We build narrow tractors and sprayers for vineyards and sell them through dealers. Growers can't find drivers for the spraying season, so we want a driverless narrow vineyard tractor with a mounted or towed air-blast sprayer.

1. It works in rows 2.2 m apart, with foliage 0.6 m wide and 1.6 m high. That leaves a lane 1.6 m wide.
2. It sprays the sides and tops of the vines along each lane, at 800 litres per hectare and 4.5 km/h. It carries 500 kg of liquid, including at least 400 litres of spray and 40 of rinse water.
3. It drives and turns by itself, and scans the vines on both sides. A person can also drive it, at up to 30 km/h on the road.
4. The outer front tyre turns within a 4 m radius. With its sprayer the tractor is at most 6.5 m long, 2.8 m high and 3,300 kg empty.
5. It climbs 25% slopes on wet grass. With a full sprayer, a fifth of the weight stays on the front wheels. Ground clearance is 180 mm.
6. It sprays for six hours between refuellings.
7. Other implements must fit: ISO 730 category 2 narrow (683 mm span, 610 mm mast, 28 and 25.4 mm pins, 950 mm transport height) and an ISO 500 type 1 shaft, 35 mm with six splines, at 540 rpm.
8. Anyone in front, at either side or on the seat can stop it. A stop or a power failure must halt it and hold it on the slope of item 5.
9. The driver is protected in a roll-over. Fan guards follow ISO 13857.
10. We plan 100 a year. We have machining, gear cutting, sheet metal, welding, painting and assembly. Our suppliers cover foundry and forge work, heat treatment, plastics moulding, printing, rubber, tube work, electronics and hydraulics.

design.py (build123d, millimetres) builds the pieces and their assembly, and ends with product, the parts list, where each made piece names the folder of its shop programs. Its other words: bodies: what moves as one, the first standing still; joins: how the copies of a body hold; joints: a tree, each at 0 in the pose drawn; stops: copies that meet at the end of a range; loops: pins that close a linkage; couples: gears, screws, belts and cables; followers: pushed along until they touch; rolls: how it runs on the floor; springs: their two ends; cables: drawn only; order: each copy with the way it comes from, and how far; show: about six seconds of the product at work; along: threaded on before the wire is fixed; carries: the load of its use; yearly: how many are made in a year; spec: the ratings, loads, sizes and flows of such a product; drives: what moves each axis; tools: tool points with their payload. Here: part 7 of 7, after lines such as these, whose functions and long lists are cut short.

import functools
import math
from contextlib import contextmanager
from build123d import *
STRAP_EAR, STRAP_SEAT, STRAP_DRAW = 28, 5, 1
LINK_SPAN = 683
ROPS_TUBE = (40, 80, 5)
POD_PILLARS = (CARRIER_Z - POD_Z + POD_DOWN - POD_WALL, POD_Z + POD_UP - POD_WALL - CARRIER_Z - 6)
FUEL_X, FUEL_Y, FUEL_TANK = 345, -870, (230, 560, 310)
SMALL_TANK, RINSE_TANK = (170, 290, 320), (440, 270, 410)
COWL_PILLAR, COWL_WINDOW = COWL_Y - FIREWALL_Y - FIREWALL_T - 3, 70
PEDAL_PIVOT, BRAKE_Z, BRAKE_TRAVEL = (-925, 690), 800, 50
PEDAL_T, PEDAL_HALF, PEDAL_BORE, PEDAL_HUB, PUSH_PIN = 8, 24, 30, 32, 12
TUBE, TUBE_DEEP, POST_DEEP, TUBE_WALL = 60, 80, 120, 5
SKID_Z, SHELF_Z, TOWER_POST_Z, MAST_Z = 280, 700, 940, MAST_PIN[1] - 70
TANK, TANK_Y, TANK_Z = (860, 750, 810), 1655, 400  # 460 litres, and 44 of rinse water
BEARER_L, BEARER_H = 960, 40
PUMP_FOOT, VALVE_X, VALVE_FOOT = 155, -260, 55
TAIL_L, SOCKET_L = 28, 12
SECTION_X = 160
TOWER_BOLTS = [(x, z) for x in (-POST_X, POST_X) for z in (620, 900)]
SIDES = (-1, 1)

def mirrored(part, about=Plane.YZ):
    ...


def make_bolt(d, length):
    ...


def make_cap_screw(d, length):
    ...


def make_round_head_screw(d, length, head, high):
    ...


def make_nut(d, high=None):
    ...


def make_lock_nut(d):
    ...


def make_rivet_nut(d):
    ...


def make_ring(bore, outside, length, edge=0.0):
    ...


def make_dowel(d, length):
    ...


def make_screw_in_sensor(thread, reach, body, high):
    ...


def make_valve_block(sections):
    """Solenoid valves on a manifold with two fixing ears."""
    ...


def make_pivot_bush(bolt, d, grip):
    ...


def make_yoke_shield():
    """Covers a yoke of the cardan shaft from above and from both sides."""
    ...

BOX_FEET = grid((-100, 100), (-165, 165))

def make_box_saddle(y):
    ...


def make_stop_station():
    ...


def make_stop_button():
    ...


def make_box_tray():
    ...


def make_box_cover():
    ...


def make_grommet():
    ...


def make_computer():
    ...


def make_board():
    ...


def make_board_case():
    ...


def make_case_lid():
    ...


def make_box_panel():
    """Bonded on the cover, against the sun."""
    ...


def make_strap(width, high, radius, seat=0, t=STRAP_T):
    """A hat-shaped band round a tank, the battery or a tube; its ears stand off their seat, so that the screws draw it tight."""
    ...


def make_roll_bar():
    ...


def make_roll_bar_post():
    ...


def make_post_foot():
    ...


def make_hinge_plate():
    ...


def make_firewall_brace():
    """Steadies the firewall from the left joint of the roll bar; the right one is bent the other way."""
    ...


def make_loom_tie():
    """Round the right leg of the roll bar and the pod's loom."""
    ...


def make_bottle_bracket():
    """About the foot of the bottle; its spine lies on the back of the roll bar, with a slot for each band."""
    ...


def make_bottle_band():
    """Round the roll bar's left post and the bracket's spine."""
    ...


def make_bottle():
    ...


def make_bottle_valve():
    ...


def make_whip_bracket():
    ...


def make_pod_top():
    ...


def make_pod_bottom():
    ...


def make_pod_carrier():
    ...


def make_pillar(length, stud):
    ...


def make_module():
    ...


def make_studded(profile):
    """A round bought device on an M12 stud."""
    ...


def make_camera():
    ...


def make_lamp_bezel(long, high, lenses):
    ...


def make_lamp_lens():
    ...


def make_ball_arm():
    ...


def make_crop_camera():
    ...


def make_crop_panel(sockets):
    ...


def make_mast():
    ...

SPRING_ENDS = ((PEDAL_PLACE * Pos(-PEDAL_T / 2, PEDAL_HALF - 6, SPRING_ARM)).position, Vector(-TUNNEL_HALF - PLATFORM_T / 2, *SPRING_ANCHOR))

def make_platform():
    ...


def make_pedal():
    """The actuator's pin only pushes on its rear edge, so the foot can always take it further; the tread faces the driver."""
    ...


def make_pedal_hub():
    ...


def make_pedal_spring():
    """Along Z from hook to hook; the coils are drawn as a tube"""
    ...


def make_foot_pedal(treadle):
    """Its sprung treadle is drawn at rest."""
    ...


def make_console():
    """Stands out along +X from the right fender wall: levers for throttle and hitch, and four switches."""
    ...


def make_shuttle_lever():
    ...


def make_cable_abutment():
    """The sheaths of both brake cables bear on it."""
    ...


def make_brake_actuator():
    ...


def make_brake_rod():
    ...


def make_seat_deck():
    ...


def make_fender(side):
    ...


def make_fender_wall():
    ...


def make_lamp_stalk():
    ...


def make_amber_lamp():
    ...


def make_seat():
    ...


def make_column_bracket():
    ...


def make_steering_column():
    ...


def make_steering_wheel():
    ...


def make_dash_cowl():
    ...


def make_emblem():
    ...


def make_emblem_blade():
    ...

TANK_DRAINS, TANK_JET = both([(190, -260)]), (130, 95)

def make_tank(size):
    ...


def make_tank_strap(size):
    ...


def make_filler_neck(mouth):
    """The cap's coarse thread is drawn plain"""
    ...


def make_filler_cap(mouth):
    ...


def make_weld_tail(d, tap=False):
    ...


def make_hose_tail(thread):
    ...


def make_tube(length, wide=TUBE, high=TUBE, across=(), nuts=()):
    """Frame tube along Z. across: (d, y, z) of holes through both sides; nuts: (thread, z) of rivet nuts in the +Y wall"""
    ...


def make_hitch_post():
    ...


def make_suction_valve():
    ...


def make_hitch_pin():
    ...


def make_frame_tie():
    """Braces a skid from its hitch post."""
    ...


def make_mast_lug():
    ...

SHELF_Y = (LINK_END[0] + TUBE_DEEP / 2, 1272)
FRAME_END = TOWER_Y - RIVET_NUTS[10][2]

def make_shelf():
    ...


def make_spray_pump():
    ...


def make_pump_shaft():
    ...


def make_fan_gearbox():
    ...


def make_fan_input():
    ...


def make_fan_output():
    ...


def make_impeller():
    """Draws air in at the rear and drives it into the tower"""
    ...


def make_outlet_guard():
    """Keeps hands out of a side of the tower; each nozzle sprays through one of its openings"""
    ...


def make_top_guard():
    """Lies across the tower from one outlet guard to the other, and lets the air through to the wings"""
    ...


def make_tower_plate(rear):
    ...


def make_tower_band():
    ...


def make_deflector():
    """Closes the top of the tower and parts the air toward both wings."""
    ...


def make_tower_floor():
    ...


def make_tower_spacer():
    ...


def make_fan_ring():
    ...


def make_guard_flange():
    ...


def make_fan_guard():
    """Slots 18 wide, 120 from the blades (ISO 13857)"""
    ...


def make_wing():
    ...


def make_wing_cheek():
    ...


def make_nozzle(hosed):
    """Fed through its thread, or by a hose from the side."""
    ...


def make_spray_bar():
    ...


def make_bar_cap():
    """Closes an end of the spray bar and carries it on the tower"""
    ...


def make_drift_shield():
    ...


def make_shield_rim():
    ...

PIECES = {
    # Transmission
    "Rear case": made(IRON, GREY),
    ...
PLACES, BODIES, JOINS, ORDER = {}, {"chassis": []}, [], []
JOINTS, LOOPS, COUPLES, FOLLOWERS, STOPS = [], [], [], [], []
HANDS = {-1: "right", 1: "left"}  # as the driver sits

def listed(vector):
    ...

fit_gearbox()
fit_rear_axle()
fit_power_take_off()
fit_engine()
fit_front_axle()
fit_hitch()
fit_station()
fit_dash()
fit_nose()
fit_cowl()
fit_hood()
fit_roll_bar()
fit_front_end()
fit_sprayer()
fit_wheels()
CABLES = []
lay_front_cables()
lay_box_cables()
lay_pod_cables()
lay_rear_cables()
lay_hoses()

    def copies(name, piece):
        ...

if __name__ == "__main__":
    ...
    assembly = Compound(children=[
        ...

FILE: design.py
        *copies("Stop station", make_stop_station()),  # Stop station
        *copies("Stop button", make_stop_button()),  # Stop button
        *copies("Front box saddle", make_box_saddle(BOX_FEET[0][1])),  # Front box saddle
        *copies("Rear box saddle", make_box_saddle(BOX_FEET[1][1])),  # Rear box saddle
        *copies("Box tray", make_box_tray()),  # Box tray
        *copies("Box cover", make_box_cover()),  # Box cover
        *copies("Box panel", make_box_panel()),  # Box panel
        *copies("Control board", make_board()),  # Control board
        *copies("Board case", make_board_case()),  # Board case
        *copies("Board case lid", make_case_lid()),  # Board case lid
        *copies("Computer", make_computer()),  # Computer
        *copies("Grommet", make_grommet()),  # Grommet
        *copies("Roll bar", make_roll_bar()),  # Roll bar
        *copies("Roll bar post", make_roll_bar_post()),  # Roll bar post
        *copies("Post foot", make_post_foot()),  # Post foot
        *copies("Joint plate", make_hinge_plate()),  # Joint plate
        *copies("Left brace", make_firewall_brace()),  # Left brace
        *copies("Right brace", mirrored(make_firewall_brace())),  # Right brace
        *copies("Loom tie", make_loom_tie()),  # Loom tie
        *copies("Bottle bracket", make_bottle_bracket()),  # Bottle bracket
        *copies("Bottle band", make_bottle_band()),  # Bottle band
        *copies("Extinguisher", make_bottle()),  # Extinguisher
        *copies("Extinguisher valve", make_bottle_valve()),  # Extinguisher valve
        *copies("Crush sleeve", make_ring(16.5, 23.9, ROPS_TUBE[0], 1.5)),  # Crush sleeve
        *copies("Whip bracket", make_whip_bracket()),  # Whip bracket
        *copies("Pod top", make_pod_top()),  # Pod top
        *copies("Pod bottom", make_pod_bottom()),  # Pod bottom
        *copies("Pod carrier", make_pod_carrier()),  # Pod carrier
        *copies("Pod strap", make_strap(ROPS_TUBE[1], ROPS_TUBE[0], 2 * ROPS_TUBE[2])),  # Pod strap
        *copies("Lower pod pillar", make_pillar(POD_PILLARS[0], 0)),  # Lower pod pillar
        *copies("Upper pod pillar", make_pillar(POD_PILLARS[1], 16)),  # Upper pod pillar
        *copies("Receiver", make_module()),  # Receiver
        *copies("Satellite antenna", make_studded([(135, 0), (135, 9, 4), (84, 25, 70), (0, 25)])),  # Satellite antenna
        *copies("Modem antenna", make_studded([(60, 0), (57, 64, 8), (0, 64)])),  # Modem antenna
        *copies("Whip antenna", make_studded([(24, 0), (24, 50), (18, 54), (17, 428, 6), (0, 428)])),  # Whip antenna
        *copies("Dome camera", make_studded([(64, 0), (64, 30), (54, 30), (54, 52, 16), (0, 52)])),  # Dome camera
        *copies("Pod camera", make_camera()),  # Pod camera
        *copies("Warning lamp", make_lamp_bezel(80, 32, 1)),  # Warning lamp
        *copies("Warning lamp lens", make_lamp_lens()),  # Warning lamp lens
        *copies("Light bar", make_lamp_bezel(170, 46, 6)),  # Light bar
        *copies("Camera arm", make_ball_arm()),  # Camera arm
        *copies("Crop camera", make_crop_camera()),  # Crop camera
        *copies("Crop camera plate", make_crop_panel(False)),  # Crop camera plate
        *copies("Crop camera sockets", make_crop_panel(True)),  # Crop camera sockets
        *copies("Antenna mast", make_mast()),  # Antenna mast
        *copies("Mast stud", make_dowel(12, -36)),  # Mast stud
        *copies("Puck antenna", make_studded([(36, 0), (40, 18), (76, 24), (76, 40), (62, 63, 10), (0, 63)])),  # Puck antenna
        *copies("Platform", make_platform()),  # Platform
        *copies("Fuel tank", make_tank(FUEL_TANK)),  # Fuel tank
        *copies("Fuel tank strap", make_tank_strap(FUEL_TANK)),  # Fuel tank strap
        *copies("Small tank", make_tank(SMALL_TANK)),  # Small tank
        *copies("Small tank strap", make_tank_strap(SMALL_TANK)),  # Small tank strap
        *copies("Filler neck", make_filler_neck(45)),  # Filler neck
        *copies("Filler cap", make_filler_cap(45)),  # Filler cap
        *copies("Tank tail", make_weld_tail(13)),  # Tank tail
        *copies("Brake pedal", make_pedal()),  # Brake pedal
        *copies("Cable abutment", make_cable_abutment()),  # Cable abutment
        *copies("Cable eye", make_ring(8.4, 22, 9, 0.5)),  # Cable eye
        *copies("Pedal bush", make_pivot_bush(16, PEDAL_BORE, PEDAL_T + PEDAL_HUB)),  # Pedal bush
        *copies("Pedal hub", make_pedal_hub()),  # Pedal hub
        *copies("Pedal spring", make_pedal_spring()),  # Pedal spring
        *copies("Pedal switch", make_screw_in_sensor(12, 7, 17, 20)),  # Pedal switch
        *copies("Accelerator", make_foot_pedal(False)),  # Accelerator
        *copies("Accelerator treadle", make_foot_pedal(True)),  # Accelerator treadle
        *copies("Clutch pedal", make_foot_pedal(False)),  # Clutch pedal
        *copies("Clutch pedal treadle", make_foot_pedal(True)),  # Clutch pedal treadle
        *copies("Brake actuator", make_brake_actuator()),  # Brake actuator
        *copies("Brake rod", make_brake_rod()),  # Brake rod
        *copies("Seat deck", make_seat_deck()),  # Seat deck
        *copies("Seat", make_seat()),  # Seat
        *copies("Right fender", make_fender(-1)),  # Right fender
        *copies("Left fender", make_fender(1)),  # Left fender
        *copies("Fender wall", make_fender_wall()),  # Fender wall
        *copies("Lamp stalk", make_lamp_stalk()),  # Lamp stalk
        *copies("Amber lamp", make_amber_lamp()),  # Amber lamp
        *copies("Column bracket", make_column_bracket()),  # Column bracket
        *copies("Steering column", make_steering_column()),  # Steering column
        *copies("Steering wheel", make_steering_wheel()),  # Steering wheel
        *copies("Dash cowl", make_dash_cowl()),  # Dash cowl
        *copies("Cowl pillar", make_pillar(COWL_PILLAR, 8)),  # Cowl pillar
        *copies("Key switch", make_studded([(30, 0), (28, 10, 2), (12, 10), (12, 24, 2), (0, 24)])),  # Key switch
        *copies("Display", make_studded([(100, 0), (96, 16, 3), (84, 16), (84, 13), (0, 13)])),  # Display
        *copies("Console", make_console()),  # Console
        *copies("Shuttle lever", make_shuttle_lever()),  # Shuttle lever
        *copies("Dash stop", make_studded([(29, 0), (29, 11), (18, 11), (18, 20), (40, 20), (40, 39, 9), (0, 39)])),  # Dash stop
        *copies("Emblem", make_emblem()),  # Emblem
        *copies("Emblem blade", make_emblem_blade()),  # Emblem blade
        *copies("Hitch post", make_hitch_post()),  # Hitch post
        *copies("Head tube", make_tube(LINK_SPAN, TUBE_DEEP, nuts=[(8, LINK_SPAN / 2 + SECTION_X + x) for x in (-60, 60)])),  # Head tube
        *copies("Skid", make_tube(FRAME_END - TUBE - SHELF_Y[0], high=TUBE_DEEP)),  # Skid
        *copies("Frame tie", make_frame_tie()),  # Frame tie
        *copies("Tank bearer", make_tube(BEARER_L, high=BEARER_H, nuts=[(8, BEARER_L / 2 + side * (TANK[0] / 2 + STRAP_EAR)) for side in SIDES])),  # Tank bearer
        *copies("Pump bearer", make_tube(LINK_SPAN, high=BEARER_H, nuts=[(d, LINK_SPAN / 2 + x + side * foot) for d, x, foot in ((10, 0, PUMP_FOOT), (8, VALVE_X, VALVE_FOOT)) for side in SIDES])),  # Pump bearer
        *copies("Tower post", make_tube(TOWER_POST_Z - SKID_Z, nuts=[(10, z - SKID_Z) for _, z in TOWER_BOLTS[:2]])),  # Tower post
        *copies("Pump shield", make_yoke_shield()),  # Pump shield
        *copies("Hitch pin", make_hitch_pin()),  # Hitch pin
        *copies("Mast lug", make_mast_lug()),  # Mast lug
        *copies("Shelf", make_shelf()),  # Shelf
        *copies("Spray tank", make_tank(TANK)),  # Spray tank
        *copies("Spray tank strap", make_tank_strap(TANK)),  # Spray tank strap
        *copies("Tank neck", make_filler_neck(220)),  # Tank neck
        *copies("Tank lid", make_filler_cap(220)),  # Tank lid
        *copies("Spray tank tail", make_weld_tail(25)),  # Spray tank tail
        *copies("Wash tap", make_weld_tail(13, tap=True)),  # Wash tap
        *copies("Suction valve", make_suction_valve()),  # Suction valve
        *copies("Rinse tank", make_tank(RINSE_TANK)),  # Rinse tank
        *copies("Rinse tank strap", make_tank_strap(RINSE_TANK)),  # Rinse tank strap
        *copies("Spray pump", make_spray_pump()),  # Spray pump
        *copies("Pump shaft", make_pump_shaft()),  # Pump shaft
        *copies("Section valves", make_valve_block(2)),  # Section valves
        *copies("Fan gearbox", make_fan_gearbox()),  # Fan gearbox
        *copies("Fan gearbox input", make_fan_input()),  # Fan gearbox input
        *copies("Fan gearbox output", make_fan_output()),  # Fan gearbox output
        *copies("Impeller", make_impeller()),  # Impeller
        *copies("Outlet guard", make_outlet_guard()),  # Outlet guard
        *copies("Top guard", make_top_guard()),  # Top guard
        *copies("Fan ring", make_fan_ring()),  # Fan ring
        *copies("Guard flange", make_guard_flange()),  # Guard flange
        *copies("Fan guard", make_fan_guard()),  # Fan guard
        *copies("Tower front", make_tower_plate(False)),  # Tower front
        *copies("Tower back", make_tower_plate(True)),  # Tower back
        *copies("Tower band", make_tower_band()),  # Tower band
        *copies("Deflector", make_deflector()),  # Deflector
        *copies("Tower floor", make_tower_floor()),  # Tower floor
        *copies("Tower spacer", make_tower_spacer()),  # Tower spacer
        *copies("Wing", make_wing()),  # Wing
        *copies("Wing cheek", make_wing_cheek()),  # Wing cheek
        *copies("Spray bar", make_spray_bar()),  # Spray bar
        *copies("Spray bar cap", make_bar_cap()),  # Spray bar cap
        *copies("Weld socket", make_ring(12, 20, SOCKET_L)),  # Weld socket
        *copies("Hose tail", make_hose_tail(12)),  # Hose tail
        *copies("Bar nozzle", make_nozzle(False)),  # Bar nozzle
        *copies("Wing nozzle", make_nozzle(True)),  # Wing nozzle
        *copies("Nozzle nut", make_nut(12, 6)),  # Nozzle nut
        *copies("Drift shield", make_drift_shield()),  # Drift shield
        *copies("Rivet nut M6", make_rivet_nut(6)),  # Rivet nut M6
        *copies("Rivet nut M8", make_rivet_nut(8)),  # Rivet nut M8
        *copies("Rivet nut M10", make_rivet_nut(10)),  # Rivet nut M10
        *copies("Shield rim", make_shield_rim()),  # Shield rim
        *copies("Bolt M8x12", make_bolt(8, 12)),  # Bolt M8x12
        *copies("Bolt M8x16", make_bolt(8, 16)),  # Bolt M8x16
        *copies("Bolt M8x20", make_bolt(8, 20)),  # Bolt M8x20
        *copies("Bolt M8x25", make_bolt(8, 25)),  # Bolt M8x25
        *copies("Bolt M8x30", make_bolt(8, 30)),  # Bolt M8x30
        *copies("Bolt M10x20", make_bolt(10, 20)),  # Bolt M10x20
        *copies("Bolt M10x25", make_bolt(10, 25)),  # Bolt M10x25
        *copies("Bolt M10x30", make_bolt(10, 30)),  # Bolt M10x30
        *copies("Bolt M10x35", make_bolt(10, 35)),  # Bolt M10x35
        *copies("Bolt M10x40", make_bolt(10, 40)),  # Bolt M10x40
        *copies("Bolt M12x20", make_bolt(12, 20)),  # Bolt M12x20
        *copies("Bolt M12x30", make_bolt(12, 30)),  # Bolt M12x30
        *copies("Bolt M12x35", make_bolt(12, 35)),  # Bolt M12x35
        *copies("Bolt M12x50", make_bolt(12, 50)),  # Bolt M12x50
        *copies("Bolt M12x150", make_bolt(12, 150)),  # Bolt M12x150
        *copies("Bolt M16x16", make_bolt(16, 16)),  # Bolt M16x16
        *copies("Bolt M16x30", make_bolt(16, 30)),  # Bolt M16x30
        *copies("Bolt M16x40", make_bolt(16, 40)),  # Bolt M16x40
        *copies("Bolt M16x45", make_bolt(16, 45)),  # Bolt M16x45
        *copies("Bolt M16x75", make_bolt(16, 75)),  # Bolt M16x75
        *copies("Bolt M16x80", make_bolt(16, 80)),  # Bolt M16x80
        *copies("Bolt M20x40", make_bolt(20, 40)),  # Bolt M20x40
        *copies("Bolt M20x60", make_bolt(20, 60)),  # Bolt M20x60
        *copies("Button screw M4x10", make_round_head_screw(4, 10, 7.6, 2.2)),  # Button screw M4x10
        *copies("Button screw M5x10", make_round_head_screw(5, 10, 9.5, 2.75)),  # Button screw M5x10
        *copies("Button screw M5x16", make_round_head_screw(5, 16, 9.5, 2.75)),  # Button screw M5x16
        *copies("Button screw M6x10", make_round_head_screw(6, 10, 10.5, 3.3)),  # Button screw M6x10
        *copies("Button screw M6x12", make_round_head_screw(6, 12, 10.5, 3.3)),  # Button screw M6x12
        *copies("Button screw M6x16", make_round_head_screw(6, 16, 10.5, 3.3)),  # Button screw M6x16
        *copies("Button screw M6x20", make_round_head_screw(6, 20, 10.5, 3.3)),  # Button screw M6x20
        *copies("Button screw M6x25", make_round_head_screw(6, 25, 10.5, 3.3)),  # Button screw M6x25
        *copies("Button screw M8x16", make_round_head_screw(8, 16, 14, 4.4)),  # Button screw M8x16
        *copies("Cap screw M3x6", make_cap_screw(3, 6)),  # Cap screw M3x6
        *copies("Cap screw M8x16", make_cap_screw(8, 16)),  # Cap screw M8x16
        *copies("Cap screw M8x25", make_cap_screw(8, 25)),  # Cap screw M8x25
        *copies("Lock nut M5", make_lock_nut(5)),  # Lock nut M5
        *copies("Lock nut M6", make_lock_nut(6)),  # Lock nut M6
        *copies("Lock nut M8", make_lock_nut(8)),  # Lock nut M8
        *copies("Nut M12", make_nut(12)),  # Nut M12
        *copies("Nut M16", make_nut(16)),  # Nut M16
        *copies("Nut M20", make_nut(20)),  # Nut M20
        *copies("Tapping screw 4.2x13", make_round_head_screw(4.2, 13, 8, 3.5)),  # Tapping screw 4.2x13
        *copies("Tapping screw 4.8x9.5", make_round_head_screw(4.8, 9.5, 9.1, 4)),  # Tapping screw 4.8x9.5
        *copies("Tapping screw 4.8x13", make_round_head_screw(4.8, 13, 9.1, 4)),  # Tapping screw 4.8x13
        *copies("Tapping screw 4.8x16", make_round_head_screw(4.8, 16, 9.1, 4)),  # Tapping screw 4.8x16
        *copies("Thin nut M12", make_nut(12, 6)),  # Thin nut M12
        *copies("Thin nut M16", make_nut(16, 8)),  # Thin nut M16
        *copies("Thin nut M20", make_nut(20, 10)),  # Thin nut M20
    ])

product = {
    "name": "Driverless narrow vineyard tractor with air-blast sprayer",
    "yearly": 100,
    "pieces": {name: entry if "bought" in entry else {"folder": name.lower().replace(" ", "_"), **entry} for name, entry in PIECES.items()},
    "bodies": BODIES,
    "joins": JOINS,
    "joints": JOINTS,
    "stops": STOPS,
    "loops": LOOPS,
    "couples": COUPLES,
    "followers": FOLLOWERS,
    "springs": [{"copy": "Pedal spring-1", "from": ["pedal", listed(SPRING_ENDS[0])], "to": ["chassis", listed(SPRING_ENDS[1])]}],
    "drives": [
        {"joint": "right rear wheel", "by": ["Engine-1", "Crankshaft-1"], "rated": 7000, "peak": 8000, "speed": 880, "brake": True},  # torque at all wheels, up to fourth high; speed in sixth high
        {"joint": "steering", "by": ["Steering barrel-1", "Steering rod-1"], "rated": 16000, "peak": 19000, "speed": 55},  # at 120 and 140 bar
        {"joint": "hitch", "by": ["Lift barrel-1", "Lift ram-1"], "rated": 9400, "peak": 10400, "speed": 25, "brake": True},  # both cylinders at 170 and 190 bar, at the top of the stroke; check valves hold
        {"joint": "brake", "by": ["Brake actuator-1", "Brake rod-1"], "rated": 800, "peak": 1000, "speed": 120, "brake": True},
    ],
    "tools": [{"on": "Spray tank-1", "at": [0, TANK_Y, TANK_Z + TANK[2] / 2], "payload_kg": 500}],
    "rolls": {"along": [0, -1, 0], "wheels": [[f"{hand} {end} wheel", f"{end.title()} tyre-{n}"] for end in ("rear", "front") for n, hand in enumerate(HANDS.values(), 1)], "driven_by": "right rear wheel"},
    # Supply rails: 12 V 80 A from the alternator and the 80 Ah battery (300 A terminal fuse) to starter and fuse box. Switched by the key: 12 V 25 A to the computer (16.3 A with pod and cameras; its own cable, 4 mm2),
    # and 12 V 15 A to the control board (11 A at most; two contacts of 9 A a pole). 5 V 1 A and 3.3 V 0.3 A come from the board's regulators.
    # Four stop buttons in series (nose, dash, both fenders) open the safety relay in the fuse box: shuttle, PTO and spray valves and the front clutch's coil drop, and springs close that clutch and apply the brake.
    # Board outputs, each a low-side driver for a 1 A coil, through the trunk and the fuse box: steering left and right, hitch up and down, PTO clutch, high range (valve cable); shuttle forward and reverse (shuttle cable);
    # front drive clutch and differential lock (their own cables); two spray sections (implement cable); relays for the brake release (5 A, brake cable) and the lamps (headlamp and flasher cables).
    # Board inputs: stop loop, key, seat switch and brake pedal switch (their own cables), steering and hitch position (cylinder cables), brake position, speed and spray pressure (in the cables of their units).
    # Starter and alternator return through the engine block and its earth cable. Every other load's cable has its own return core to the fuse box, which has a lead to the battery's minus pole.
    # CAN joins board, computer, engine, display and the driver's controls: accelerator, clutch pedal, shuttle lever and console.
    # The computer feeds and reads the pod's receiver, cameras and lamps (pod loom, 12 V 6 A) and the crop cameras (12 V 4 A).
    "cables": CABLES,
    "order": ORDER,
    "show": [
        {"move": {"right rear wheel": 120}, "seconds": 2.5, "steady": True},  # along the row, with pump and fan running
        {"move": {"brake": BRAKE_TRAVEL}, "seconds": 0.5},
        {"move": {"hitch": 25, "steering": 70}, "seconds": 1.5},  # the sprayer is lifted for the turn on the headland
        {"move": {"steering": -70}, "seconds": 1},
        {"move": {"hitch": 0, "steering": 0, "brake": 0}, "seconds": 1},
    ],
    "carries": [{"on": ["Spray tank-1"], "newtons": 4900}, {"on": ["Seat-1"], "newtons": 1000}],
    "spec": {
        "volts": 12,
        "grams": 3105000,  # estimate, with oil, coolant and fuel, which aren't drawn: base tractor 2,400 kg, weights 405, driving kit 80, empty sprayer 220
        "flows": [{"of": "water", "bar": 0.1, "in": [0, TANK_Y, TANK_Z + TANK[2] - 30], "out": [x, TANK_Y + y, TANK_Z - 20], "bore": 20} for x, y in TANK_DRAINS],
    },
}
